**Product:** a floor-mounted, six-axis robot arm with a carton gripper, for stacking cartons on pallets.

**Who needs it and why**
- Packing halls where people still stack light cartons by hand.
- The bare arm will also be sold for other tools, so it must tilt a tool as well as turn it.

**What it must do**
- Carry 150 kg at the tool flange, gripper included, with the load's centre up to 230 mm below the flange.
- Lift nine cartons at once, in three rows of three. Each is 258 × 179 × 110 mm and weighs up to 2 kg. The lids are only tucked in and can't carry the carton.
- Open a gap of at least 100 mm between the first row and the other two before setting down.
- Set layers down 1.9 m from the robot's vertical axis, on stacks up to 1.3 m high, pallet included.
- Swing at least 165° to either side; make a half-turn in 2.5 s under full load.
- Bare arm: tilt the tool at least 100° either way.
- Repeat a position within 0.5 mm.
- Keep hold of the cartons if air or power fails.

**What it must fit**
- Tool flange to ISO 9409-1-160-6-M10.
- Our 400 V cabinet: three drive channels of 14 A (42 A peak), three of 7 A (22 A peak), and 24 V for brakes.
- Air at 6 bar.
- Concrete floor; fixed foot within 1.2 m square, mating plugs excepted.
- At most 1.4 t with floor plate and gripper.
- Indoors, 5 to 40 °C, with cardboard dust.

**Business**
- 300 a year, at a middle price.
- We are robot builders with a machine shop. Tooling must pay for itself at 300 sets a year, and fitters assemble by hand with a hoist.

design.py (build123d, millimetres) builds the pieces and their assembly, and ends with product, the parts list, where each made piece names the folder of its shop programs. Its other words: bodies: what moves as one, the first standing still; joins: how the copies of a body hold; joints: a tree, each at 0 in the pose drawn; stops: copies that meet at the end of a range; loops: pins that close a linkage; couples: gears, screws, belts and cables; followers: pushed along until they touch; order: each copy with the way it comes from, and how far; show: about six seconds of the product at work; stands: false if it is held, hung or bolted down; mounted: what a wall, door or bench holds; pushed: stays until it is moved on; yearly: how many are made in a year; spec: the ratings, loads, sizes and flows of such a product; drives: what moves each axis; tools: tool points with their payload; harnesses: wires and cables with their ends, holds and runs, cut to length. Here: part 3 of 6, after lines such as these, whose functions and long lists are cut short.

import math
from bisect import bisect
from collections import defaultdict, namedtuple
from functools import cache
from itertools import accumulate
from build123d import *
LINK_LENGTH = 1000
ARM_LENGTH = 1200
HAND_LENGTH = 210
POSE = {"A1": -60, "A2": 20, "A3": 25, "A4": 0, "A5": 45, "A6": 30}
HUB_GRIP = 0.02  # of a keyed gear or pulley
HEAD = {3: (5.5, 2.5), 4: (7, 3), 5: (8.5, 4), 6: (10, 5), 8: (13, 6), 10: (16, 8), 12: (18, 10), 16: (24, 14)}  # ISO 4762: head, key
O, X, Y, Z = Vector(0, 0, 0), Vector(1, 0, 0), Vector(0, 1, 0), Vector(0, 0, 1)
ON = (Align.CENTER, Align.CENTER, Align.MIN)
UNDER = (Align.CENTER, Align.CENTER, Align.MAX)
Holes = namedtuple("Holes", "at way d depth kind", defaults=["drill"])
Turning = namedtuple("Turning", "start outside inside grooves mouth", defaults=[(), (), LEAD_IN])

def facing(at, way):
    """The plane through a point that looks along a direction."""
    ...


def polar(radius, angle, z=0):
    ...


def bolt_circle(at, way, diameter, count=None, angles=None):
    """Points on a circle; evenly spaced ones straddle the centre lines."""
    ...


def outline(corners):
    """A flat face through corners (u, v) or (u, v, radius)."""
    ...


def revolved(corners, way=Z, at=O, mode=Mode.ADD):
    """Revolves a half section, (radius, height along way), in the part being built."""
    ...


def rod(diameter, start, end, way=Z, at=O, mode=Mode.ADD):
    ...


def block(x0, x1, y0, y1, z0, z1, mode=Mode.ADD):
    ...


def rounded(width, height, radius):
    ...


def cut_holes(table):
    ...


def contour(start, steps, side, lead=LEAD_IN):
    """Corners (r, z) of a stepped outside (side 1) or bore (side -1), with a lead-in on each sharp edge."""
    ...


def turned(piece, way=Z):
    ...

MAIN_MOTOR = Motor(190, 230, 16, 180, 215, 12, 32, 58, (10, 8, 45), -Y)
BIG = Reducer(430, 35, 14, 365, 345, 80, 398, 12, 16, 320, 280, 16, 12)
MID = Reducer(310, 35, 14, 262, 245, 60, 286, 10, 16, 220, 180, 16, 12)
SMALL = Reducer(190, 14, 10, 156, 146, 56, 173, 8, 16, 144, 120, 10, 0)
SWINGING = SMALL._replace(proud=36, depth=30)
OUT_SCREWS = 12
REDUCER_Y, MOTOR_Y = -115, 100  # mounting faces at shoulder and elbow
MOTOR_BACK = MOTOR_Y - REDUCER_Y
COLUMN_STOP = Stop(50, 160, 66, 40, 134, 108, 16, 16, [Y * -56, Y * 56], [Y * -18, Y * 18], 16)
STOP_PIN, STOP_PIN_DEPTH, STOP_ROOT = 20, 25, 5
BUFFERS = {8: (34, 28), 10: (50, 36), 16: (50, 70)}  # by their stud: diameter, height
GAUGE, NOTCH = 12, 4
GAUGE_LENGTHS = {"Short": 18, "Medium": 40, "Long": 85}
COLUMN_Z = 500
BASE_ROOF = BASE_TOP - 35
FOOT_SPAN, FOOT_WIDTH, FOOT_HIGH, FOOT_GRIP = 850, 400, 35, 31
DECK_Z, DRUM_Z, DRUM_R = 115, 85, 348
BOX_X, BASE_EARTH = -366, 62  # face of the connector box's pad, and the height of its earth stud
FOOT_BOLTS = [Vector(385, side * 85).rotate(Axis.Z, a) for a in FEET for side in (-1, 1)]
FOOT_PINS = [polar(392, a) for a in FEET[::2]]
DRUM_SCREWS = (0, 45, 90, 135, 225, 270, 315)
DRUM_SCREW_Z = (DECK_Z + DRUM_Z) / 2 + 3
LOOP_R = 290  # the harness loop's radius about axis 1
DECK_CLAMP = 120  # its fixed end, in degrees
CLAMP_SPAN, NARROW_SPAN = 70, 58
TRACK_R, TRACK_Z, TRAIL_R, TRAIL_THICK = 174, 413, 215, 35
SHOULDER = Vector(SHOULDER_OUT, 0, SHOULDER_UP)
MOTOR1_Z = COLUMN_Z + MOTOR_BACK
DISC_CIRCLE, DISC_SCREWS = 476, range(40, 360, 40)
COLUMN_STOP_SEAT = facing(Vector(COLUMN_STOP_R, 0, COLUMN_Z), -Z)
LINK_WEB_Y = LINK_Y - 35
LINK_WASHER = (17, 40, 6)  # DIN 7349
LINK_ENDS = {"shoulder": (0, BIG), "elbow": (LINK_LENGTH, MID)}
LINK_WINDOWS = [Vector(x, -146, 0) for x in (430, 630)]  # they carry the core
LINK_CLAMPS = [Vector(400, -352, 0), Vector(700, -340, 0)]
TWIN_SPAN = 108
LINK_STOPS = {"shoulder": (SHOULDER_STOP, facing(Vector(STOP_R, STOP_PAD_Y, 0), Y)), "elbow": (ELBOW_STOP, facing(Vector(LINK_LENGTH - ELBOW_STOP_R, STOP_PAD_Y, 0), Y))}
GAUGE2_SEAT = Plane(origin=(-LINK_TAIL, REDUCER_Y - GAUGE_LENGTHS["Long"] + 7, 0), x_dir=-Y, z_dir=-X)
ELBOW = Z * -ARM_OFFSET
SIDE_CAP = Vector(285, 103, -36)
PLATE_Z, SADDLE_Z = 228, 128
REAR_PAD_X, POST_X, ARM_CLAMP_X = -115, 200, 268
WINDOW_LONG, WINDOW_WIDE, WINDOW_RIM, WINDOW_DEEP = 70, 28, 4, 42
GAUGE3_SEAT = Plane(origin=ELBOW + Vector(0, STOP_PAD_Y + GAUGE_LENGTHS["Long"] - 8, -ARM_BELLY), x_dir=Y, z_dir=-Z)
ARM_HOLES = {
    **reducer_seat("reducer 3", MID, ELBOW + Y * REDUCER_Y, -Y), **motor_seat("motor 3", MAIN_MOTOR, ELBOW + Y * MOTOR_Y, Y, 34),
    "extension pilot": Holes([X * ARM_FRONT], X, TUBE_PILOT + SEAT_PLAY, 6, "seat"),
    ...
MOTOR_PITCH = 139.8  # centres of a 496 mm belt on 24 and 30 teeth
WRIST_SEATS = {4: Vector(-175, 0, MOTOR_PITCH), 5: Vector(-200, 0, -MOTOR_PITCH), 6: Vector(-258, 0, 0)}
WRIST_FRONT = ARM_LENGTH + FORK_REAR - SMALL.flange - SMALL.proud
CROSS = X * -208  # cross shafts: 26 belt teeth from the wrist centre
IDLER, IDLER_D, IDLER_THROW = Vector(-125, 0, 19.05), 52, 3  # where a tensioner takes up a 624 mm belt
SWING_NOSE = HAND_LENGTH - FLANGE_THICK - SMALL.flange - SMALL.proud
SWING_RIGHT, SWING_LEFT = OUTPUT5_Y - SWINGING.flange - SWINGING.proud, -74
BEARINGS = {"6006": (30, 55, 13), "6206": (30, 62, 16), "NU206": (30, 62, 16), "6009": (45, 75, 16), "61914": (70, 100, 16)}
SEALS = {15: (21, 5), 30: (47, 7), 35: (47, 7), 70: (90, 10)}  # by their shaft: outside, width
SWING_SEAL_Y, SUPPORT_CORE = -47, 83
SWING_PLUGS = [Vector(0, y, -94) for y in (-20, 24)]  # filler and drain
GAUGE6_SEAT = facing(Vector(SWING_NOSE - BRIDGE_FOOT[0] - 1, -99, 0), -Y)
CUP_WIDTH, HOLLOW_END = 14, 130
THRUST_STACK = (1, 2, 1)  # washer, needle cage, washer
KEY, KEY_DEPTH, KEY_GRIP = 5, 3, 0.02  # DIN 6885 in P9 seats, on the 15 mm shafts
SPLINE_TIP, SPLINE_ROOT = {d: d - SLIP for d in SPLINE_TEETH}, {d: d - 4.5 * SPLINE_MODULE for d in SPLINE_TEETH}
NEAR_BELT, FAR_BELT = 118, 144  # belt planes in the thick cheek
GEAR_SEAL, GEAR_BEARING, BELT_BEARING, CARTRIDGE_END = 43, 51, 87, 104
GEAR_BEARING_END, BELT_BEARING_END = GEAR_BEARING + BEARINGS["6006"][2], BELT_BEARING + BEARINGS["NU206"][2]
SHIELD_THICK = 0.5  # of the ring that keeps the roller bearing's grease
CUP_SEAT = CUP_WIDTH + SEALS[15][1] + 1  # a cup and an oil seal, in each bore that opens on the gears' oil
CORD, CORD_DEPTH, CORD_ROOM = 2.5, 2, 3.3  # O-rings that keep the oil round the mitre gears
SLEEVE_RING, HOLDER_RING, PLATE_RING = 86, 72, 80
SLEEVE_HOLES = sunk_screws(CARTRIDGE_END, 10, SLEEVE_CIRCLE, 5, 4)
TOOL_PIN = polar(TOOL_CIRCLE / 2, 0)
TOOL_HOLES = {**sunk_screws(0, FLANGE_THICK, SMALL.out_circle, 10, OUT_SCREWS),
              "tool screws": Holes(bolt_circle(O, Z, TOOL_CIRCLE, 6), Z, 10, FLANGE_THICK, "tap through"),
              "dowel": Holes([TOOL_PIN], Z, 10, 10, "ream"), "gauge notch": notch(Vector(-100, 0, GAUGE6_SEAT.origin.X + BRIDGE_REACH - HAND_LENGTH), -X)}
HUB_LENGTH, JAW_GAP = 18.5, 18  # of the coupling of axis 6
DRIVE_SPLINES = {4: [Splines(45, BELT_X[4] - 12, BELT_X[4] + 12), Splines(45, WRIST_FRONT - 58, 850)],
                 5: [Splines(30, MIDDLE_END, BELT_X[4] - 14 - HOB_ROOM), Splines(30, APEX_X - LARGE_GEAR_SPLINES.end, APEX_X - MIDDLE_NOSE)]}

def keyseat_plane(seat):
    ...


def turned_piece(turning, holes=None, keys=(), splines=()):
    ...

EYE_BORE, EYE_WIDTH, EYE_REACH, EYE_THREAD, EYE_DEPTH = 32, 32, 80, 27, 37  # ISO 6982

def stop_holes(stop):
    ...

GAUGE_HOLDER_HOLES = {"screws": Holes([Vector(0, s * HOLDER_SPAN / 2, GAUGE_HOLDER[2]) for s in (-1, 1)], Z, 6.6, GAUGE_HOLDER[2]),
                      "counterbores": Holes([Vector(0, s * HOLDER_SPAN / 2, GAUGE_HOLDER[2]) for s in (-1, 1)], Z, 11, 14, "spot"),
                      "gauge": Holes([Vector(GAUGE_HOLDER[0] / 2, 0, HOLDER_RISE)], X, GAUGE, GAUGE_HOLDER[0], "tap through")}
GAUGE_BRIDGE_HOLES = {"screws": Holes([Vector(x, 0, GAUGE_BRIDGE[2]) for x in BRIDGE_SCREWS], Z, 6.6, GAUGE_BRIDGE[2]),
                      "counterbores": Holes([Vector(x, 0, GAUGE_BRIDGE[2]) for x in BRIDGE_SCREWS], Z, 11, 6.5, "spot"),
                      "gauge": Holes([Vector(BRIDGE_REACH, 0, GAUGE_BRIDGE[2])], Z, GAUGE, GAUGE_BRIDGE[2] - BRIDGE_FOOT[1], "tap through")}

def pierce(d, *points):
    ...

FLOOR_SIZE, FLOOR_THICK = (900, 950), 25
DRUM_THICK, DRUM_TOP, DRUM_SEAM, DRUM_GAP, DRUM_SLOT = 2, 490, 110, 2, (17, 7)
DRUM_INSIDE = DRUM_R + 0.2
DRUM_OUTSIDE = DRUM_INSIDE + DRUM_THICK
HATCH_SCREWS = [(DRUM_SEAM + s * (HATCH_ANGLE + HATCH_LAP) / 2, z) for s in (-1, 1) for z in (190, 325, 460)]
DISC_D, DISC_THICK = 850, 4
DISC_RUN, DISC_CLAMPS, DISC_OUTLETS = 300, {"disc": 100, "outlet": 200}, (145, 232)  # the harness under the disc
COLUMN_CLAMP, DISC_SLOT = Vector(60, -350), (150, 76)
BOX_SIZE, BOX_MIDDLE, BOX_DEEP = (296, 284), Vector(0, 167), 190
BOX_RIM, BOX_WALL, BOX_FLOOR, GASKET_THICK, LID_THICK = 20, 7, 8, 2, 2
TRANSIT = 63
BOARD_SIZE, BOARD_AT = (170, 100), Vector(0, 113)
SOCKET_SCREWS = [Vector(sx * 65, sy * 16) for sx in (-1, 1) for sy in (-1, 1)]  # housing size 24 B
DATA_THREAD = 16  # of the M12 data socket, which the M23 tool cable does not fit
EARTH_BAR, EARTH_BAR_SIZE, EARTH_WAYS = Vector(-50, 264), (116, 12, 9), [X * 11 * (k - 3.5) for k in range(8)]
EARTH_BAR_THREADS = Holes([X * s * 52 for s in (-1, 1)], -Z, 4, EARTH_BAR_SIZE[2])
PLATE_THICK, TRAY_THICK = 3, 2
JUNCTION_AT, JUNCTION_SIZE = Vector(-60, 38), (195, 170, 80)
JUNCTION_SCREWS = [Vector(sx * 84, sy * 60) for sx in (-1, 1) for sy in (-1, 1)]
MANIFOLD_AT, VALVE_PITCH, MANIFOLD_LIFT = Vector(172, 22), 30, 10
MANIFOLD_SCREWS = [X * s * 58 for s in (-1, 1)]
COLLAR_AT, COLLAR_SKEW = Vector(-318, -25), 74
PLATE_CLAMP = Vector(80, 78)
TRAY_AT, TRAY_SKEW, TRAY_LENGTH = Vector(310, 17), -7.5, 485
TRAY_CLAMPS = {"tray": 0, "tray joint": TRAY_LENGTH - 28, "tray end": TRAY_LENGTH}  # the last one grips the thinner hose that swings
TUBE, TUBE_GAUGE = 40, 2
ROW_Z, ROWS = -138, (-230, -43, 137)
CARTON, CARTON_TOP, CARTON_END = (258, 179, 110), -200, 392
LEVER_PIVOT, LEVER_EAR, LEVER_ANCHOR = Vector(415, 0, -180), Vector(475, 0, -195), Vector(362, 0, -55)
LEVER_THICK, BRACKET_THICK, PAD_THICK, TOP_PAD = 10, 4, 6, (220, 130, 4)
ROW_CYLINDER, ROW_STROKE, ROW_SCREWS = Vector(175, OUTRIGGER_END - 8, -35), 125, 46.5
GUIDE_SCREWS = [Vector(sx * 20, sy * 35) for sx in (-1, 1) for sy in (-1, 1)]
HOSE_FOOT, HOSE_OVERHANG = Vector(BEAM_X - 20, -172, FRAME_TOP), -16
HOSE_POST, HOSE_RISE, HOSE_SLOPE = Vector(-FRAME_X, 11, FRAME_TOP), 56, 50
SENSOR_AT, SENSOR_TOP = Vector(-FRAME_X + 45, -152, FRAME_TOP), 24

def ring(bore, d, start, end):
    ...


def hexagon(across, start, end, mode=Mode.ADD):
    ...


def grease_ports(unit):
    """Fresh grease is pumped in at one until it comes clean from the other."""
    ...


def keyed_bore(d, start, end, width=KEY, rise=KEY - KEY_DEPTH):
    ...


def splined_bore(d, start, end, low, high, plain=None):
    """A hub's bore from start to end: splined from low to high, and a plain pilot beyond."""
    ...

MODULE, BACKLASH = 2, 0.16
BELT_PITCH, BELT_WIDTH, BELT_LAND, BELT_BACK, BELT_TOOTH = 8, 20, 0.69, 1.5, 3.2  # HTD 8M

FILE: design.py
def mitre_gear(teeth, face, front, back, hub, bore, splined=None):
    """Apex at the origin; a tooth and the keyway lie on +x."""
    s = math.sqrt(0.5)
    cone = MODULE * teeth * s
    base = cone * math.cos(math.radians(20))

    def spot(distance, height):
        return (distance + height * distance / cone) * s, (distance - height * distance / cone) * s

    def flank(height, side):
        pressure = math.acos(min(base / (cone + height), 1))
        half = (math.pi * MODULE + BACKLASH) / 4 / cone + math.tan(pressure) - pressure - math.tan(math.radians(20)) + math.radians(20)
        r, z = spot(cone, height)
        return polar(r, side * math.degrees(half / s), z)

    sides = [[flank(h * MODULE, side) for h in (-1.2, 0, 1.1)] for side in (-1, 1)]
    gaps = [Wire([Edge.make_three_point_arc(*[p * f for p in sides[0]]), Edge.make_line(sides[0][2] * f, sides[1][2] * f),
                  Edge.make_three_point_arc(*[p * f for p in sides[1][::-1]]), Edge.make_line(sides[1][0] * f, sides[0][0] * f)]) for f in (0.6, 1.05)]
    heel, toe = spot(cone, -1.8 * MODULE), spot(cone - face, -1.5 * MODULE)
    with BuildPart() as gear:
        revolved([(0, front), (toe[0], front), toe, spot(cone - face, MODULE), spot(cone, MODULE), heel, (heel[0], heel[1] + 3), (hub / 2, heel[1] + 3), (hub / 2, back), (0, back)])
        with Locations(*[Rot(0, 0, (k + 0.5) * 360 / teeth) for k in range(teeth)]):
            add(Solid.make_loft(gaps, ruled=True), mode=Mode.SUBTRACT)
        if splined:
            splined_bore(bore, 0, back, *splined)
        else:
            keyed_bore(bore - HUB_GRIP, 0, back)
    return gear.part


def pitch_radius(teeth):
    return teeth * BELT_PITCH / (2 * math.pi)


# Wheels, clockwise, as (centre, pitch radius); a negative radius presses on the belt's back.
MOTOR_WHEELS = [(O, pitch_radius(24)), (X * MOTOR_PITCH, pitch_radius(30))]
CHEEK_WHEELS = [(-CROSS, pitch_radius(24)), (O, pitch_radius(24)), (Vector(IDLER.X - CROSS.X, IDLER.Z), -IDLER_D / 2 - BELT_BACK)]
PULLEY_HALF = BELT_WIDTH / 2 + 2
NEAR_HUB = NEAR_BELT - PULLEY_HALF - BELT_BEARING_END - SHIELD_THICK
IDLER_HUB, IDLER_NUT = (-9, 6), 10.8


def belt_line(wheels, h=0):
    """A belt's spans and arcs, h outside its pitch line."""
    spans = []
    for (a, ra), (b, rb) in zip(wheels, wheels[1:] + wheels[:1]):
        out = (b - a).normalized().rotate(Axis.Z, math.degrees(math.acos((ra - rb) / (b - a).length)))
        spans.append((a + out * (ra + h), b + out * (rb + h)))
    return [edge for (p, q), (r, _) in zip(spans, spans[1:] + spans[:1]) for edge in (Edge.make_line(p, q), Edge.make_tangent_arc(q, q - p, r))]


def belt_point(line, s, h=0):
    for edge in line:
        if s <= edge.length:
            return edge @ (s / edge.length) + Z.cross(edge % (s / edge.length)) * h
        s -= edge.length


def toothed_belt(wheels, teeth):
    line, tooth = belt_line(wheels), [(-2.4, 0), (-1.4, BELT_TOOTH), (1.4, BELT_TOOTH), (2.4, 0)]
    inside = [tuple(belt_point(line, (k + 0.5) * BELT_PITCH + u, 0.06 - BELT_LAND - h))[:2] for k in range(teeth) for u, h in tooth]
    with BuildPart() as belt:
        extrude(Face(Wire(belt_line(wheels, BELT_BACK))), BELT_WIDTH / 2, both=True)
        extrude(Plane.XY.offset(-BELT_WIDTH) * outline(inside), 2 * BELT_WIDTH, mode=Mode.SUBTRACT)
    return belt.part


def pulley(teeth, bore, phase, hub=0, key=(KEY, KEY - KEY_DEPTH), plain=False, splined=0, holes=None):
    """One pulley of each pair is plain, with a chamfer, and the slack belt slides on over its end."""
    r, half = pitch_radius(teeth) - BELT_LAND, PULLEY_HALF
    with BuildPart() as wheel:
        with BuildSketch(Plane.XY.offset(-half)):
            Circle(r)
            with PolarLocations(r, teeth, phase):
                Polygon((0.2, 2.75), (-3.4, 1.5), (-3.4, -1.5), (0.2, -2.75), align=None, mode=Mode.SUBTRACT)
        extrude(amount=2 * half)
        for way in (Z, -Z):
            if plain:
                revolved([(r - 1.5, half), (r + 0.3, half), (r + 0.3, half - 1.8)], way, mode=Mode.SUBTRACT)
            else:
                rod(2 * r + 7, half - 1.2, half, way)
        if hub:
            rod(bore + 8, -half - hub, -half)
        if splined:
            splined_bore(bore, -half - hub, half, half - splined, half)
        else:
            keyed_bore(bore - HUB_GRIP, -half - hub, half, *key)
        cut_holes(holes or {})
    return wheel.part


def groove_angle(teeth):
    """The grooves of a pulley behind the elbow stand where its belt's teeth lie."""
    tooth = belt_point(belt_line(MOTOR_WHEELS), (61.5 if teeth == 24 else 24.5) * BELT_PITCH) - MOTOR_WHEELS[teeth != 24][0]
    return math.degrees(math.atan2(tooth.Y, tooth.X)) % (360 / teeth)


def set_screw_hole(bore):
    r = pitch_radius(30) - BELT_LAND
    return Holes([polar(r, groove_angle(30))], polar(1, groove_angle(30)), 4, r - SPLINE_ROOT[bore] / 2)


def shaft_pulley(n, hub=0):
    d, start, end = DRIVE_SPLINES[n][0]
    return pulley(30, d, groove_angle(30), hub, splined=end - start, holes={"set screw": set_screw_hole(d)})


def make_tensioner_hub():
    """Turned on its stud by a hexagon key, it gives or takes 2 mm of belt; a nut clamps it."""
    with BuildPart() as hub:
        turned(Turning(IDLER_HUB[0], [(32, -4), (36, 2), (32, IDLER_HUB[1])]))
        rod(12.1, *IDLER_HUB, at=X * -IDLER_THROW, mode=Mode.SUBTRACT)
        with BuildSketch(Plane.XY.offset(IDLER_HUB[1])):
            with Locations(X * 11.5):
                RegularPolygon(2.5, 6, major_radius=False)
        extrude(amount=-6, mode=Mode.SUBTRACT)
    return hub.part


def make_tensioner_roller():
    return turned_piece(Turning(-11, [(IDLER_D, 11)], [(40, -7), (32.1, -4.05), (36.1, 2.05), (32.1, 5), (40, 11)], mouth=0))


JAW_R, CLAMP_SCREW = (19, 27.5), Vector(-20, 6, 9)
CLAMP_THREAD = Holes([Vector(CLAMP_SCREW.X, -0.75, CLAMP_SCREW.Z)], Y, 6, 16)


def jaws(angles, arc, start, end):
    for angle in angles:
        revolve(Plane.XZ.rotated((0, 0, angle - arc / 2)) * outline([(JAW_R[0], start), (JAW_R[1], start), (JAW_R[1], end), (JAW_R[0], end)]), Axis.Z, arc)


def coupling_hub(bore, *key):
    with BuildPart() as hub:
        rod(2 * JAW_R[1], 0, HUB_LENGTH)
        jaws([22.5 + 90 * k for k in range(4)], 30, HUB_LENGTH, HUB_LENGTH + JAW_GAP - 2)
        keyed_bore(bore, 0, HUB_LENGTH, *key)
        block(-30, 0, -0.75, 0.75, 0, HUB_LENGTH, Mode.SUBTRACT)
        cut_holes({"well": Holes([CLAMP_SCREW + Y * 20], Y, 11, 20), "shank": Holes([CLAMP_SCREW], Y, 6.4, 6), "thread": CLAMP_THREAD})
    return hub.part


def make_coupling_spider():
    with BuildPart() as spider:
        add(ring(32, 2 * JAW_R[0], 0.2, JAW_GAP - 0.2))
        jaws(range(0, 360, 45), 15.4, 2, JAW_GAP - 2)
    return spider.part


def bearing_ring(number, outer):
    bore, d, width = BEARINGS[number]
    middle = bore + 0.4 * (d - bore)
    with BuildPart() as race:
        turned(Turning(0, [(d if outer else middle, width)], [(middle + 0.1 if outer else bore, width)]))
        if not number.startswith("NU"):  # the balls are a band on the inner ring, which runs in the outer ring's groove
            play = 0.05 * outer
            revolved([(r, width / 2 + s * (width / 4 + play)) for r, s in ((middle / 2 - 1, -1), (middle / 2 + 2 + play, -1), (middle / 2 + 2 + play, 1), (middle / 2 - 1, 1))],
                     mode=Mode.SUBTRACT if outer else Mode.ADD)
    return race.part


def shaft_seal(bore):
    """Its open side, with the lip, faces -z and the oil."""
    d, width = SEALS[bore]
    shares = [(0, 0.2), (0.2, 0.1), (0.45, 0.1), (0.45, 0.7), (0.75, 0.7), (0.75, 0), (1, 0), (1, 1), (0.2, 1)]
    with BuildPart() as seal:
        revolved([(bore / 2 + across * (d - bore) / 2, along * width) for across, along in shares])
    return seal.part


def cord_ring(seat):
    with BuildPart() as seal:
        Torus(seat / 2 - CORD_DEPTH + CORD / 2, CORD / 2)
    return seal.part


def circlip(bore, d, thick):
    with BuildPart() as clip:
        add(ring(bore, d, 0, thick))
        block(0, d, -bore / 10, bore / 10, 0, thick, Mode.SUBTRACT)
    return clip.part


def parallel_key(length):
    with BuildPart() as key:
        with BuildSketch():
            SlotOverall(length, KEY)
        extrude(amount=KEY)
    return key.part


# ---------------------------------------------------------------- Bought: fasteners and fittings
def cap_screw(d, length):
    head, key = HEAD[d]
    with BuildPart() as screw:
        revolved([(0, -length), (d / 2 - 0.6, -length), (d / 2, 0.6 - length), (d / 2, 0), (head / 2, 0), (head / 2, 0.9 * d), (head / 2 - 0.1 * d, d), (0, d)])
        hexagon(key, 0.45 * d, d, Mode.SUBTRACT)
    return screw.part


def hexagon_screw(d, length, across, head):
    with BuildPart() as bolt:
        turned(Turning(-length, [(d, 1)]))
        hexagon(across, 0, head)
    return bolt.part


def nut(d, across, high):
    with BuildPart() as piece:
        hexagon(across, 0, high)
        rod(d, 0, high, mode=Mode.SUBTRACT)
    return piece.part


def dowel(d, length):
    return turned_piece(Turning(0, [(d, length)]))


def screw_plug(d, head, length):
    with BuildPart() as plug:
        turned(Turning(-length, [(d, 0), (head, 3)]))
        hexagon(d / 2, -2, 3, Mode.SUBTRACT)
    return plug.part


def closing_cap(d, rim):
    with BuildPart() as cap:
        revolved([(0, -2), (d / 2 - 3, -2), (d / 2 - 3, -7), (d / 2, -7), (d / 2, 0), (rim / 2, 0), (rim / 2, 2, 1.5), (0, 2)])
    return cap.part


def make_window_plug():
    with BuildPart() as plug:
        for grow, start, end, mode in ((6, 0, 2, Mode.ADD), (0, -7, 0, Mode.ADD), (-6, -7, -2, Mode.SUBTRACT)):
            with BuildSketch(Plane.XY.offset(start)):
                SlotOverall(WINDOW_LONG + grow, WINDOW_WIDE + grow)
            extrude(amount=end - start, mode=mode)
    return plug.part


def stop_buffer(stud):
    r, high = BUFFERS[stud][0] / 2, BUFFERS[stud][1]
    with BuildPart() as buffer:
        revolved([(0, -stud - 2), (stud / 2, -stud - 2), (stud / 2, 0), (r, 0), (r, 4), (r - 3, high, 4), (0, high)])
    return buffer.part


def gauge_cartridge(length):
    """Its feeler is drawn in, under the cap."""
    with BuildPart() as gauge:
        turned(Turning(-length, [(GAUGE, 1), (13, 12)]))
        hexagon(14, 0, 5)
    return gauge.part


def make_set_screw():
    with BuildPart() as screw:
        turned(Turning(-10, [(4, 0)]))
        hexagon(2, -2.5, 0, Mode.SUBTRACT)
    return screw.part


def make_breather():
    with BuildPart() as breather:
        turned(Turning(-6, [(6, 1), (7, 11)]))
        hexagon(8, 0, 4)
        rod(3, -6, 9, mode=Mode.SUBTRACT)
    return breather.part


def make_cable_transit():
    with BuildPart() as transit:
        revolved([(0, -16), (TRANSIT / 2, -16), (TRANSIT / 2, 20, 5), (0, 20)])
        hexagon(70, 0, 8)
        rod(TRUNK_HOSE, -16, 20, mode=Mode.SUBTRACT)
    return transit.part


def make_rod_eye():
    with BuildPart() as eye:
        rod(70, -13.5, 13.5, Y)
        rod(38, -EYE_WIDTH / 2, EYE_WIDTH / 2, Y)
        revolved([(0, 24), (11, 24), (19, 38), (19, EYE_REACH), (0, EYE_REACH)])
        rod(EYE_BORE, -EYE_WIDTH, EYE_WIDTH, Y, mode=Mode.SUBTRACT)
        rod(EYE_THREAD, EYE_REACH - EYE_DEPTH, EYE_REACH, mode=Mode.SUBTRACT)
    return eye.part


def make_accumulator():
    with BuildPart() as bottle:
        revolved([(4, -14), (9, -14), (9, 0), (18, 0), (18, 150), (60, 175, 45), (60, 305, 50), (14, 320), (14, 340), (0, 340), (0, 312), (52, 298, 44), (52, 182, 40), (4, 156)])
        hexagon(41, 2, 20)
        rod(8, -14, 30, mode=Mode.SUBTRACT)
    return bottle.part


def make_pressure_gauge():
    with BuildPart() as gauge:
        turned(Turning(-12, [(18, 0), (24, 10), (50, 34)]))
    return gauge.part


def make_fill_valve():
    with BuildPart() as valve:
        turned(Turning(-12, [(18, 0), (20, 32)]))
        hexagon(24, 0, 8)
    return valve.part


CLAMP_HIGH = 31  # the hose's middle over a clamp's foot
CLAMP_FOOT = 10
TRUNK_HOSE, BRANCH_HOSE, MOTOR_HOSE, TOOL_HOSE, TUBE_BUNDLE = 40, 31, 45, 37, 19
TWIN_Y = (-21, 25)


def hose_clamp(span, *hoses):
    """Hoses: (y, diameter); they run along x."""
    with BuildPart() as clamp:
        extrude(rounded(26, span + 14, 4), CLAMP_FOOT)
        for y, d in hoses:
            rod(d + 8, -13, 13, X, Vector(0, y, CLAMP_HIGH))
            block(-13, 13, y - d * 0.35, y + d * 0.35, 0, CLAMP_HIGH)
        for y, d in hoses:
            rod(d, -14, 14, X, Vector(0, y, CLAMP_HIGH), Mode.SUBTRACT)
        pierce(6.6, *[Y * s * span / 2 for s in (-1, 1)])
    return clamp.part


def make_motor_socket():
    with BuildPart() as socket:
        extrude(rounded(143, 45, 4), 6)
        extrude(rounded(120, 43, 4), 28)
        extrude(rounded(114, 34, 3), -12)
        block(-55, 55, -17, 17, 14, 28, Mode.SUBTRACT)
        pierce(4, *SOCKET_SCREWS)
    return socket.part


def panel_socket(bore):
    with BuildPart() as socket:
        turned(Turning(-12, [(20, 0), (23, 26)], [(bore, 8), (17, 26)]))
        hexagon(27, 0, 6)
    return socket.part


def make_data_socket():
    with BuildPart() as socket:
        turned(Turning(-10, [(DATA_THREAD, 0), (12, 16)], [(0, 6), (8.3, 16)]))
        hexagon(20, 0, 4)
    return socket.part


def make_earth_bar():
    _, width, high = EARTH_BAR_SIZE
    with BuildPart() as bar:
        Box(*EARTH_BAR_SIZE, align=ON)
        for at in EARTH_WAYS:
            rod(7, width / 2, width / 2 + 4, Y, at + Z * high / 2)
        cut_holes({"ways": Holes([p + Z * high for p in EARTH_WAYS], Z, 5.5, high - 2), "screws": EARTH_BAR_THREADS})
    return bar.part


EARTH_FACE = 8


def make_earth_stud():
    with BuildPart() as stud:
        turned(Turning(-20, [(8, 1), (6, 20)]))
        hexagon(13, 0, EARTH_FACE)
        hexagon(10, EARTH_FACE + 2, EARTH_FACE + 9)
    return stud.part


def grommet(length, width, sheet):
    """It lines a slot in a sheet that lies on z = 0."""
    with BuildPart() as lining:
        for grow, start, end, mode in ((8, -2, 0, Mode.ADD), (0, 0, sheet, Mode.ADD), (8, sheet, sheet + 2, Mode.ADD), (-4, -2, sheet + 2, Mode.SUBTRACT)):
            with BuildSketch(Plane.XY.offset(start)):
                SlotOverall(length + grow, width + grow)
            extrude(amount=end - start, mode=mode)
    return lining.part


GLANDS = [Vector(JUNCTION_SIZE[0] / 2, 22 * k, 40) for k in range(-3, 4)]
REAR_GLAND = Vector(-JUNCTION_SIZE[0] / 2, 0, 40)
LID_SCREWS = [Vector(sx * 89, sy * 76.5) for sx in (-1, 1) for sy in (-1, 1)]
LID_Z = JUNCTION_SIZE[2] - 10

def make_junction_box():
    with BuildPart() as box:
        extrude(rounded(*JUNCTION_SIZE[:2], 6), LID_Z)
        extrude(Plane.XY.offset(3) * rounded(JUNCTION_SIZE[0] - 6, JUNCTION_SIZE[1] - 6, 3), LID_Z, mode=Mode.SUBTRACT)
        for at in LID_SCREWS:
            rod(13, LID_Z - 16, LID_Z, Z, at)
        cut_holes(JUNCTION_THREADS)
        pierce(5.5, *JUNCTION_SCREWS)
        pierce(9, *[Vector(p.X, p.Y) - JUNCTION_AT for p in ARM_HOLES["plate screws"].at])
    return box.part


VALVE_BOARD = (70, 150)
VALVE_BOARD_HOLES = [Vector(s * x, y) for s in (-1, 1) for x, y in ((30, -70), (14, 0), (30, 70))]
JUNCTION_THREADS = {"lid": Holes([p + Z * LID_Z for p in LID_SCREWS], Z, 4, 16, "tap through"),
                    "glands": Holes(GLANDS, X, 12, 3, "tap through"), "rear gland": Holes([REAR_GLAND], -X, 12, 3, "tap through"),
                    "board": Holes([p + Z * 3 for p in VALVE_BOARD_HOLES], Z, 3, 3, "tap through")}


def make_junction_lid():
    with BuildPart() as lid:
        extrude(Plane.XY.offset(LID_Z) * rounded(*JUNCTION_SIZE[:2], 6), 10)
        fillet(lid.edges().group_by(Axis.Z)[-1], 2.5)
        extrude(Plane.XY.offset(LID_Z) * rounded(JUNCTION_SIZE[0] - 6, JUNCTION_SIZE[1] - 6, 36), 7, mode=Mode.SUBTRACT)
        tops = [p + Z * JUNCTION_SIZE[2] for p in LID_SCREWS]
        cut_holes({"screws": Holes(tops, Z, 4.5, 10), "wells": Holes(tops, Z, 8, 4, "spot")})
    return lid.part


def make_valve_board():
    with BuildPart() as board:
        Box(*VALVE_BOARD, 1.6, align=ON)
        pierce(3.2, *VALVE_BOARD_HOLES)
    return board.part


def make_board_pillar():
    with BuildPart() as pillar:
        hexagon(5.5, 0, 30)
        rod(3, -3, 0)
        rod(3, 22, 30, mode=Mode.SUBTRACT)
    return pillar.part


def cable_gland(cable):
    with BuildPart() as gland:
        revolved([(cable / 2, -6), (6, -6), (6, 5), (8, 5), (8, 20, 3), (cable / 2, 20)])
        hexagon(15, 0, 4)
        rod(cable, -6, 20, mode=Mode.SUBTRACT)
    return gland.part


G_EIGHTH = 9.73  # G1/8
MANIFOLD_HIGH, VALVE_HIGH = 26, 35
VALVE_SCREWS = [Vector(s * 6, s * 28) for s in (-1, 1)]
VALVE_PORTS = Holes([Vector(0, s * 11, VALVE_HIGH) for s in (-1, 1)], Z, G_EIGHTH, 8)
MANIFOLD_THREADS = Holes([X * k * VALVE_PITCH + p + Z * MANIFOLD_HIGH for k in (-1, 0, 1) for p in VALVE_SCREWS], Z, 4, 12)
MANIFOLD_INLET = Holes([Vector(-49, 14, 14)], -X, G_EIGHTH, 8)


def make_valve_manifold():
    with BuildPart() as manifold:
        block(-49, 49, -34, 34, 0, MANIFOLD_HIGH)
        block(-66, 66, -34, 34, 0, 5)
        cut_holes({"valves": MANIFOLD_THREADS, "inlet": MANIFOLD_INLET})
        pierce(5.5, *MANIFOLD_SCREWS)
    return manifold.part


def make_valve_body():
    with BuildPart() as valve:
        block(-11, 11, -52, 52, 0, VALVE_HIGH)
        chamfer(valve.edges().filter_by(Axis.Y), 1)
        cut_holes({"ports": VALVE_PORTS, "screws": Holes(VALVE_SCREWS, -Z, 4.3, VALVE_HIGH)})
    return valve.part


COIL_LEAD = Vector(0, 102, 48)


def make_valve_coil():
    with BuildPart() as coil:
        block(-11, 11, 52, 84, 3, 33)
        block(-10, 10, 56, 86, 33, 60)
        fillet(coil.edges().filter_by(Axis.Y).group_by(Axis.Z)[-1], 3)
        rod(14, 84, 94, Y, Z * 18)
        rod(14, 86, COIL_LEAD.Y, Y, Z * COIL_LEAD.Z)
    return coil.part


FITTING_HIGH, TEE_HIGH = 16, 30
TEE_BRANCH = Vector(16, 0, 16)


def air_fitting(tube, high):
    with BuildPart() as fitting:
        turned(Turning(-6, [(G_EIGHTH, 0), (tube + 6, high)]))
        hexagon(tube + 7, 0, 8)
        rod(4, -6, high, mode=Mode.SUBTRACT)
    return fitting.part


THROTTLE_HIGH = 22


def flow_control(threaded=False):
    """Air goes in freely, and out past a needle that is set by its screw and held by a lock nut."""
    with BuildPart() as valve:
        turned(Turning(-6, [(G_EIGHTH, 0), (12, THROTTLE_HIGH)]))
        hexagon(14, 0, THROTTLE_HIGH if threaded else 13)
        revolved([(0, 0), *contour(0, [(7.5, 13), (9, 16), (4, 20), (8, 25)], 1), (0, 25)], Y, Z * 7)
        rod(4, -6, THROTTLE_HIGH, mode=Mode.SUBTRACT)
        if threaded:
            rod(G_EIGHTH, THROTTLE_HIGH - 7, THROTTLE_HIGH, mode=Mode.SUBTRACT)
    return valve.part


def make_air_tee():
    with BuildPart() as tee:
        add(air_fitting(6, TEE_HIGH))
        rod(11, 2.2, TEE_BRANCH.X, X, Z * TEE_BRANCH.Z)
        rod(3.8, 0, TEE_BRANCH.X, X, Z * TEE_BRANCH.Z, Mode.SUBTRACT)
    return tee.part


# ISO 15552 cylinder 50 x 125: its rear face on z = 0, drawn with the rod out
ROW_BODY = 106 + ROW_STROKE
ROW_TIP = ROW_CYLINDER.Y - ROWS[2] + TUBE / 2 - 8
ROW_PORTS = Holes([Vector(32, 0, z) for z in (15, ROW_BODY - 15)], X, G_EIGHTH, 6.5)
ROW_THREADS = Holes(bolt_circle(O, Z, ROW_SCREWS * math.sqrt(2), 4), -Z, 8, 16)


def make_row_cylinder_body():
    with BuildPart() as body:
        extrude(rounded(60, 60, 12), ROW_BODY)
        for z in (0, ROW_BODY - 30):
            extrude(Plane.XY.offset(z) * rounded(64, 64, 6), 30)
        rod(40, ROW_BODY, ROW_BODY + 24)
        rod(50, 30, ROW_BODY - 30, mode=Mode.SUBTRACT)
        rod(20.1, 30, ROW_BODY + 24, mode=Mode.SUBTRACT)
        cut_holes({"ports": ROW_PORTS, "screws": ROW_THREADS})
    return body.part


def make_row_cylinder_rod():
    return turned_piece(Turning(30 + ROW_STROKE, [(49.9, ROW_BODY - 30), (20, ROW_TIP), (16, ROW_TIP + 32)]))


# Round cylinder 32 x 25 with a rod clevis: its rear pivot at the origin, drawn clamping
LEVER_SPAN = (LEVER_EAR - LEVER_ANCHOR).length
LEVER_STROKE = 20  # from open to the cartons; 5 mm more follow a short row
LEVER_PORTS = Holes([Vector(19, 0, z) for z in (26, 108)], X, G_EIGHTH, 6.5)


def make_lever_cylinder_body():
    with BuildPart() as body:
        rod(28, -19.7, 19.7, Y)
        rod(34, 10, 110)
        for z0, z1 in ((8, 38), (96, 120)):
            extrude(Plane.XY.offset(z0) * rounded(38, 38, 9), z1 - z0)
        rod(32, 38, 96, mode=Mode.SUBTRACT)
        rod(12.1, 38, 120, mode=Mode.SUBTRACT)
        rod(10.1, -20, 20, Y, mode=Mode.SUBTRACT)
        cut_holes({"ports": LEVER_PORTS})
    return body.part


def make_lever_cylinder_rod():
    with BuildPart() as ram:
        turned(Turning(38 + LEVER_STROKE, [(31.9, 91), (12, LEVER_SPAN - 36)]))
        block(-10, 10, -10, 10, LEVER_SPAN - 42, LEVER_SPAN + 11)
        block(-11, 11, -5.2, 5.2, LEVER_SPAN - 36, LEVER_SPAN + 12, Mode.SUBTRACT)
        rod(10.05, -11, 11, Y, Z * LEVER_SPAN, Mode.SUBTRACT)
    return ram.part


def pivot_pin(grip):
    return turned_piece(Turning(-grip - 4, [(10, -grip - 1.25), (8, -grip - 0.2), (10, 0), (15, 3)]))


GUIDE_THREADS = Holes(GUIDE_SCREWS, -Z, 6, 14)


def make_guide_block():
    with BuildPart() as guide:
        block(-27, 27, -48, 48, 0, 41)
        chamfer(guide.edges().filter_by(Axis.Y).group_by(Axis.Z)[-1], 8)
        rod(20.04, -48, 48, Y, Z * 21, Mode.SUBTRACT)
        cut_holes({"screws": GUIDE_THREADS})
    return guide.part


def make_carton_sensor():
    with BuildPart() as sensor:
        turned(Turning(-8, [(18, SENSOR_TOP)]))
        hexagon(24, BRACKET_THICK, BRACKET_THICK + 4)
    return sensor.part


def make_tube_plug():
    with BuildPart() as plug:
        extrude(rounded(TUBE, TUBE, 2 * TUBE_GAUGE), 2)
        extrude(rounded(TUBE - 2 * TUBE_GAUGE, TUBE - 2 * TUBE_GAUGE, TUBE_GAUGE), -10)
        extrude(Plane.XY.offset(-1) * rounded(31, 31, 2), -10, mode=Mode.SUBTRACT)
    return plug.part


def make_carton():
    with BuildPart() as carton:
        Box(*CARTON, align=UNDER)
        fillet(carton.edges(), 3)
    return carton.part


# ---------------------------------------------------------------- The links' frames in the pose
BASE = Pos(0, 0, FLOOR_THICK) * Rot(0, 0, -90 - POSE["A1"])
COLUMN = BASE * Rot(0, 0, POSE["A1"])
LINK = COLUMN * Pos(SHOULDER) * Rot(0, POSE["A2"] - 90, 0)
ARM = LINK * Pos(LINK_LENGTH, 0, 0) * Rot(0, 90 + POSE["A3"], 0) * Pos(-ELBOW)
FORK = ARM * Pos(ARM_LENGTH, 0, 0) * Rot(POSE["A4"], 0, 0)
SWING = FORK * Rot(0, POSE["A5"], 0)
FLANGE = SWING * Rot(POSE["A6"], 0, 0) * facing(X * HAND_LENGTH, X).location
TOOL = FLANGE * Rot(180, 0, 0)

places, bodies, joins, order = defaultdict(list), defaultdict(list), [], []
clamp_copies, air_ends = {}, {}


def on(frame, at=O, way=Z, turn=0):
    return frame * facing(Vector(at), way).location * Rot(0, 0, turn)


def point(frame, at=O):
    return [round(v, 4) for v in (frame * Pos(Vector(at))).position]


def heading(frame, way=Z):
    return [round(v, 7) for v in ((frame * Pos(Vector(way))).position - frame.position).normalized()]


def fit(piece, body, *spots):
    """Places copies of a piece on a body, and gives their names."""
    names = [f"{piece}-{len(places[piece]) + k + 1}" for k in range(len(spots))]
    places[piece] += spots
    bodies[body] += names
    return names


def put(steps, names, frame=None, way=Z, travel=60, **joined):
    """A step of assembly; press=copy, weld=copy and the like join what is put to that copy."""
    steps.append({"put": names, "from": heading(frame, way), "travel": travel} if frame else {"put": names})
    joins.extend([name, other, how] for how, other in joined.items() for name in names)
    return names[0]


def put_group(steps, name, group, frame, way=Z, travel=200):
    steps += [{"group": name, "steps": group}, {"put": ["@" + name], "from": heading(frame, way), "travel": travel}]


def bring(steps, names, frame, *moves):
    """A step of assembly round corners; the moves lead from the place outward."""
    steps.append({"put": names, "path": [[v * move.length for v in heading(frame, move)] for move in moves]})


def screws(steps, d, length, body, frame, points, way=Z, lift=0, travel=0, aside=None):
    """Screws without a lock nut go in with thread locker. aside gives, for a screw's point, the moves that take it clear once it is out of its hole."""
    names = fit(f"Screw M{d}x{length}", body, *[on(frame, Vector(p) + way * lift, way) for p in points])
    if aside:
        for name, p in zip(names, points):
            bring(steps, [name], frame, way * (travel or length + 5), *aside(p))
    else:
        put(steps, names, frame, way, travel or length + 5)


def key(steps, body, frame, seat, shaft, out=None):
    names = fit(f"Key 5x{seat.length}", body, frame * keyseat_plane(seat).location)
    bring(steps, names, frame, *([X * 5, out * 120] if out else [X * 8]))
    joins.append([names[0], shaft, "press"])


def bearing(number, spot, inner_body, outer_body):
    return fit(f"Bearing {number} inner ring", inner_body, spot) + fit(f"Bearing {number} outer ring", outer_body, spot)


def reducer(kind, unit, spot, case_body, output_body, input_body, drive="input gear", out_turn=0, in_turn=0):
    """A reducer with its O-ring, as steps of a group."""
    steps, size = [], "Wrist" if unit is SWINGING else kind
    put(steps, fit(f"{kind} reducer case", case_body, spot) + fit(f"{kind} reducer output", output_body, spot * Rot(0, 0, out_turn))
        + fit(f"{kind} reducer {drive}", input_body, spot * Rot(0, 0, in_turn)))
    put(steps, fit(f"{size} reducer O-ring", case_body, spot), spot, -Z, MOTOR_BACK + 20)
    for port in grease_ports(unit):
        put(steps, fit("Grease plug", case_body, on(spot, port.at[0], port.way)), spot, port.way, 15)
    return steps


def case_screws(steps, unit, spot, body):
    screws(steps, unit.screw, {12: 55, 10: 55, 8: 30}[unit.screw], body, spot, bolt_circle(Z * unit.flange, Z, unit.circle, unit.count))


def motor(kind, spot, body, rotor_body, turn=0):
    fixed = [name for part in ("housing", "stator", "brake", "resolver") for name in fit(f"{kind} motor {part}", body, spot)]
    return fit(f"{kind} motor rotor", rotor_body, spot * Rot(0, 0, turn)) + fixed


def buffers(steps, piece, body, frame, table):
    for holes in (table["buffer 1"], table["buffer 2"]):
        put(steps, fit(piece, body, on(frame, holes.at[0], holes.way)), frame, holes.way, 20)


def end_stop(steps, piece, stop, body, spot, length):
    put(steps, fit("Stop pin", body, *[spot * Pos(p - Z * STOP_PIN_DEPTH) for p in stop.pins]), spot, press=f"{body.capitalize()}-1")
    put(steps, fit(piece, body, spot), spot)
    screws(steps, stop.screw, length, body, spot, stop.screws, Z, stop.foot)
    buffers(steps, {8: "Buffer", 10: "Shoulder buffer", 16: "Crash damper"}[stop.stud], body, spot, stop_holes(stop))


def gauge(steps, size, body, frame, holes):
    put(steps, fit(f"{size} gauge cartridge", body, on(frame, holes.at[0], holes.way)), frame, holes.way, GAUGE_LENGTHS[size] + 5)


def mounted_gauge(steps, piece, size, body, spot):
    group, table = [], GAUGE_HOLDER_HOLES if piece == "Gauge holder" else GAUGE_BRIDGE_HOLES
    name = put(group, fit(piece, body, spot))
    gauge(group, size, body, spot, table["gauge"])
    put_group(steps, name.lower(), group, spot, Z, 60)
    screws(steps, 6, 25, body, spot, table["screws"].at, Z, -table["counterbores"].depth)


def thrust_bearing(steps, spot, travel):
    for k, piece in enumerate(("Thrust washer", "Thrust needle cage", "Thrust washer")):
        put(steps, fit(piece, "shaft 6", spot * Pos(0, 0, sum(THRUST_STACK[:k]))), spot, Z, travel)


def motor_screws(unit, spot, body, length=35):
    screws(order, unit.screw, length, body, spot, bolt_circle(Z * -unit.flange, Z, unit.circle, 4), -Z, travel=100,
           aside=lambda p: [X * math.copysign(40, p.X), Z * -300])


def clamp(steps, piece, body, name, span=CLAMP_SPAN, sheet=0, nuts_from=(Z * -60,)):
    """A hose clamp, screwed into a casting or through a sheet of that thickness."""
    spot = CLAMPS[name]
    clamp_copies[name] = put(steps, fit(piece, body, spot), spot)
    feet = [Y * s * span / 2 for s in (-1, 1)]
    screws(steps, 6, 25 if sheet > 3 else 20, body, spot, feet, Z, CLAMP_FOOT)
    if sheet:
        bring(steps, fit("Nut M6", body, *[on(spot, p - Z * sheet, -Z) for p in feet]), spot, *nuts_from)


MOTORS = {1: on(COLUMN, Z * MOTOR1_Z, -Z, 270), 2: on(COLUMN, SHOULDER + Y * MOTOR_Y, -Y, 180), 3: on(ARM, ELBOW + Y * MOTOR_Y, -Y, 180),
          **{n: on(ARM, at, X) for n, at in WRIST_SEATS.items()}}
REDUCERS = {1: on(COLUMN, Z * COLUMN_Z, -Z), 2: on(COLUMN, SHOULDER + Y * REDUCER_Y, -Y), 3: on(ARM, ELBOW + Y * REDUCER_Y, -Y),
            4: on(ARM, X * WRIST_FRONT, X), 5: on(SWING, Y * SWING_RIGHT, Y), 6: on(SWING, X * SWING_NOSE, X)}
DISC = COLUMN * Pos(0, 0, COLUMN_Z - DISC_THICK)
BOX = BASE * Plane(origin=X * BOX_X, x_dir=-Y, z_dir=-X).location
LID = BOX * Pos(0, 0, BOX_DEEP + 0.85 * GASKET_THICK)
BOARD = LID * Pos(BOARD_AT - Z * 8) * Rot(0, 180, 0)
PLATE = ARM * Pos(0, 0, PLATE_Z + PLATE_THICK)
TRAY = PLATE * Pos(TRAY_AT) * Rot(0, 0, TRAY_SKEW)
JUNCTION, MANIFOLD = PLATE * Pos(JUNCTION_AT), PLATE * Pos(MANIFOLD_AT + Z * MANIFOLD_LIFT)
VALVES = [MANIFOLD * Pos(k * VALVE_PITCH, 0, MANIFOLD_HIGH) for k in (-1, 0, 1)]
CLAMPS = {"deck": on(BASE, polar(LOOP_R, DECK_CLAMP, DECK_Z + 5), Z, DECK_CLAMP - 90),
          **{name: on(DISC * Rot(0, 0, angle), X * DISC_RUN, -Z, -90) for name, angle in DISC_CLAMPS.items()},
          "column": DISC * Pos(COLUMN_CLAMP + Z * DISC_THICK), "plate": on(PLATE, PLATE_CLAMP - Z * PLATE_THICK, -Z, 180),
          "lower link": on(LINK, LINK_CLAMPS[0], -Y), "upper link": on(LINK, LINK_CLAMPS[1], -Y),
          "arm": on(ARM, (ARM_CLAMP_X, 0, SADDLE_Z), Z, 90), "collar": PLATE * Pos(COLLAR_AT) * Rot(0, 0, COLLAR_SKEW),
          **{name: TRAY * Pos(x, 0, TRAY_THICK) for name, x in TRAY_CLAMPS.items()},
          "gripper": on(TOOL, HOSE_POST + Z * HOSE_RISE, -Y, -HOSE_SLOPE), "beam": TOOL * Pos(HOSE_FOOT + Vector(HOSE_OVERHANG, 0, PAD_THICK))}


def build_base():
    base = put(order, fit("Base", "base", BASE))
    clamp(order, "Harness clamp", "base", "deck")
    steps = []
    drum = put(steps, fit("Cable drum", "base", BASE))
    for angle, z in HATCH_SCREWS:
        put(steps, fit("Clinch nut", "base", on(BASE, polar(DRUM_INSIDE - 0.03, angle, z), polar(-1, angle))), BASE, polar(-1, angle), 20, press=drum)
    put(steps, fit("Drum liner", "base", BASE), BASE, Z, 400, glue=drum)
    put_group(order, "drum", steps, BASE, Z, 420)
    for angle in DRUM_SCREWS:
        screws(order, 6, 12, "base", BASE, [polar(DRUM_OUTSIDE, angle, DRUM_SCREW_Z)], polar(1, angle))
    put(order, fit("Trailing stop", "trailing stop", BASE * Pos(0, 0, TRACK_Z)), BASE, Z, 100)
    column = []
    put(column, fit("Column", "column", COLUMN))
    put_group(column, "reducer 1", reducer("Main", BIG, REDUCERS[1], "column", "base", "rotor 1", out_turn=POSE["A1"]), REDUCERS[1], Z, 260)
    case_screws(column, BIG, REDUCERS[1], "column")
    disc = put(column, fit("Disc cover", "column", DISC), DISC, -Z, 80)
    end_stop(column, "Column stop", COLUMN_STOP, "column", COLUMN * COLUMN_STOP_SEAT.location, 65)
    put(column, fit("Slot edging", "column", *[on(DISC, polar(DISC_RUN, a), Z, a + 90) for a in DISC_OUTLETS]), DISC, -Z, snap=disc)
    screws(column, 6, 12, "column", DISC, bolt_circle(O, Z, DISC_CIRCLE, angles=DISC_SCREWS), -Z)
    clamp(column, "Harness clamp", "column", "disc", sheet=DISC_THICK)
    clamp(column, "Branch clamp", "column", "outlet", sheet=DISC_THICK)
    clamp(column, "Twin clamp", "column", "column", TWIN_SPAN, DISC_THICK)
    put_group(order, "column", column, BASE)
    seat, way_round = stop_holes(COLUMN_STOP)["gauge"], [*(polar(318, a) for a in (0, 25, 55, 85, 115, 135)), polar(600, DRUM_SEAM - POSE["A1"])]
    bring(order, fit("Medium gauge cartridge", "column", on(COLUMN * COLUMN_STOP_SEAT.location, seat.at[0], seat.way)), COLUMN,
          X * 60, *(b - a for a, b in zip(way_round, way_round[1:])))  # through the hatch
    screws(order, 16, 60, "base", BASE, bolt_circle(Z * BASE_ROOF, Z, BIG.out_circle, OUT_SCREWS), -Z)
    put(order, fit("Foot pin", "base", *[BASE * Pos(p - Z * 20) for p in FOOT_PINS]), BASE, -Z, press=base)
    put(order, fit("Floor plate", "base", BASE * Pos(0, 0, -FLOOR_THICK)), BASE, -Z)
    for at in FOOT_BOLTS:
        bring(order, fit("Foot bolt", "base", BASE * Pos(at + Z * FOOT_GRIP)), BASE, Z * 200, at)
    put(order, motor("Main", MOTORS[1], "column", "rotor 1", -270), MOTORS[1], -Z, 100)
    motor_screws(MAIN_MOTOR, MOTORS[1], "column")


def link_screws(end):
    x, unit = LINK_ENDS[end]
    seats = bolt_circle((x, LINK_WEB_Y, 0), Y, unit.out_circle, OUT_SCREWS)
    put(order, fit("Link washer", "link arm", *[on(LINK, p, -Y) for p in seats]), LINK, -Y)
    screws(order, 16, 65, "link arm", LINK, seats, -Y, LINK_WASHER[2])


def build_link_arm():
    put_group(order, "reducer 2", reducer("Main", BIG, REDUCERS[2], "column", "link arm", "rotor 2", out_turn=90 - POSE["A2"]), REDUCERS[2], Z, 260)
    case_screws(order, BIG, REDUCERS[2], "column")
    steps = []
    link = put(steps, fit("Link arm", "link arm", LINK))
    put(steps, fit("Closing cap", "link arm", *[on(LINK, p, Y) for p in LINK_WINDOWS]), LINK, Y, press=link)
    for (name, (stop, seat)), length in zip(LINK_STOPS.items(), (50, 55)):
        end_stop(steps, f"{name.capitalize()} stop", stop, "link arm", LINK * seat.location, length)
    mounted_gauge(steps, "Gauge holder", "Long", "link arm", LINK * GAUGE2_SEAT.location)
    put_group(order, "link arm", steps, LINK, -Y)
    link_screws("shoulder")
    put(order, motor("Main", MOTORS[2], "column", "rotor 2", -180), MOTORS[2], -Z, 200)
    motor_screws(MAIN_MOTOR, MOTORS[2], "column")


def build_arm():
    steps = []
    arm = put(steps, fit("Arm", "arm", ARM))
    put_group(steps, "reducer 3", reducer("Elbow", MID, REDUCERS[3], "arm", "link arm", "rotor 3", out_turn=90 + POSE["A3"]), REDUCERS[3], Z, 260)
    case_screws(steps, MID, REDUCERS[3], "arm")
    put(steps, fit("Closing cap", "arm", on(ARM, SIDE_CAP, Y)), ARM, Y, press=arm)
    mounted_gauge(steps, "Gauge holder", "Long", "arm", ARM * GAUGE3_SEAT.location)
    put_group(order, "arm", steps, ARM, Y)
    link_screws("elbow")
    put(order, motor("Main", MOTORS[3], "arm", "rotor 3", -180), MOTORS[3], -Z, 100)
    motor_screws(MAIN_MOTOR, MOTORS[3], "arm")


def cartridge(steps, name, spot, body, shaft_piece, shaft_body, turn=0):
    """A small mitre gear on its shaft, in two bearings."""
    group, spindle, turning, belted = [], [], spot * Rot(0, 0, turn), shaft_piece == "Hollow shaft"
    sleeve = put(group, fit("Cartridge sleeve", body, spot))
    shaft = put(spindle, fit(shaft_piece, shaft_body, turning))
    pairs = [bearing(number, spot * Pos(0, 0, z), shaft_body, body) for number, z in (("6006", GEAR_BEARING), ("NU206" if belted else "6206", BELT_BEARING))]
    joins.extend([race, seat, "press"] for pair in pairs for race, seat in zip(pair, (shaft, sleeve)))
    put(spindle, pairs[0], spot, Z, 120)
    if belted:
        put(spindle, fit("Shaft seal 15", shaft_body, spot * Pos(0, 0, HOLLOW_END - CUP_SEAT)), spot, press=shaft)
        put(spindle, fit("Needle bearing HK1514", shaft_body, spot * Pos(0, 0, HOLLOW_END - CUP_WIDTH)), spot, press=shaft)
    put_group(group, name + " spindle", spindle, spot, Z, 120)
    put(group, fit("Circlip 55", body, spot * Pos(0, 0, GEAR_BEARING_END + 0.05)), spot, Z, 100)
    put(group, fit("Inner spacer", shaft_body, spot * Pos(0, 0, GEAR_BEARING_END)), spot, Z, 100)
    put(group, pairs[1], spot, Z, 80)
    if belted:
        put(group, fit("Grease shield", shaft_body, spot * Pos(0, 0, BELT_BEARING_END)), spot)  # the pulley's hub holds it
    put(group, fit("Shaft seal 35", body, spot * Pos(0, 0, GEAR_SEAL)), spot, -Z, press=sleeve)
    put(group, fit("Small mitre gear", shaft_body, turning), spot, -Z, glue=shaft)  # retaining compound, as on all splines in the wrist
    put(group, fit("Sleeve O-ring", body, spot * Pos(0, 0, SLEEVE_RING)), spot, -Z, 80)
    put_group(steps, name, group, spot)
    screws(steps, 5, 12, body, spot, SLEEVE_HOLES["screws"].at, Z, -5.5)
    return shaft


def build_swing():
    steps = []
    housing = put(steps, fit("Swing housing", "swing", SWING))
    put(steps, fit("Shaft seal 70", "swing", on(SWING, Y * SWING_SEAL_Y, -Y)), SWING, -Y, press=housing)
    inner, outer = bearing("61914", on(SWING, Y * SWING_LEFT, Y), "fork", "swing")
    put(steps, [inner, outer], SWING, -Y)
    joins.append([outer, housing, "glue"])  # retaining compound: a press would close the thin ring
    put_group(steps, "reducer 5", reducer("Swing", SWINGING, REDUCERS[5], "swing", "fork", "swing shaft", "eccentric", -POSE["A5"], 15 - POSE["A5"]), REDUCERS[5], Z, 80)
    case_screws(steps, SMALL, REDUCERS[5], "swing")
    cartridge(steps, "flange cartridge", on(SWING, O, X), "swing", "Flange shaft", "flange shaft")
    put_group(steps, "reducer 6", reducer("Wrist", SMALL, REDUCERS[6], "swing", "flange", "flange shaft", "eccentric", POSE["A6"]), REDUCERS[6], Z, 80)
    case_screws(steps, SMALL, REDUCERS[6], "swing")
    flange = put(steps, fit("Tool flange", "flange", FLANGE), FLANGE)
    screws(steps, 10, 25, "flange", FLANGE, TOOL_HOLES["screws"].at, Z, -10.5)
    put(steps, fit("Tool dowel", "flange", FLANGE * Pos(TOOL_PIN - Z * 10)), FLANGE, press=flange)
    put(steps, fit("Oil plug", "swing", *[on(SWING, p, -Z) for p in SWING_PLUGS]), SWING, -Z)
    mounted_gauge(steps, "Gauge bridge", "Short", "swing", SWING * GAUGE6_SEAT.location)
    return steps


SHAFT_LINE = {4: on(ARM, O, X, -90), 5: on(ARM, O, X, 90), 6: on(ARM, O, X)}  # x toward a spline's tooth or a key


def tensioner(steps, body, plane):
    spot = on(FORK, IDLER - Y * plane, -Y)
    put(steps, fit("Tensioner hub", "fork", spot) + fit("Tensioner roller", body, spot), spot, Z, 80)
    put(steps, fit("Tensioner nut", "fork", spot * Pos(-IDLER_THROW, 0, IDLER_HUB[1])), spot)
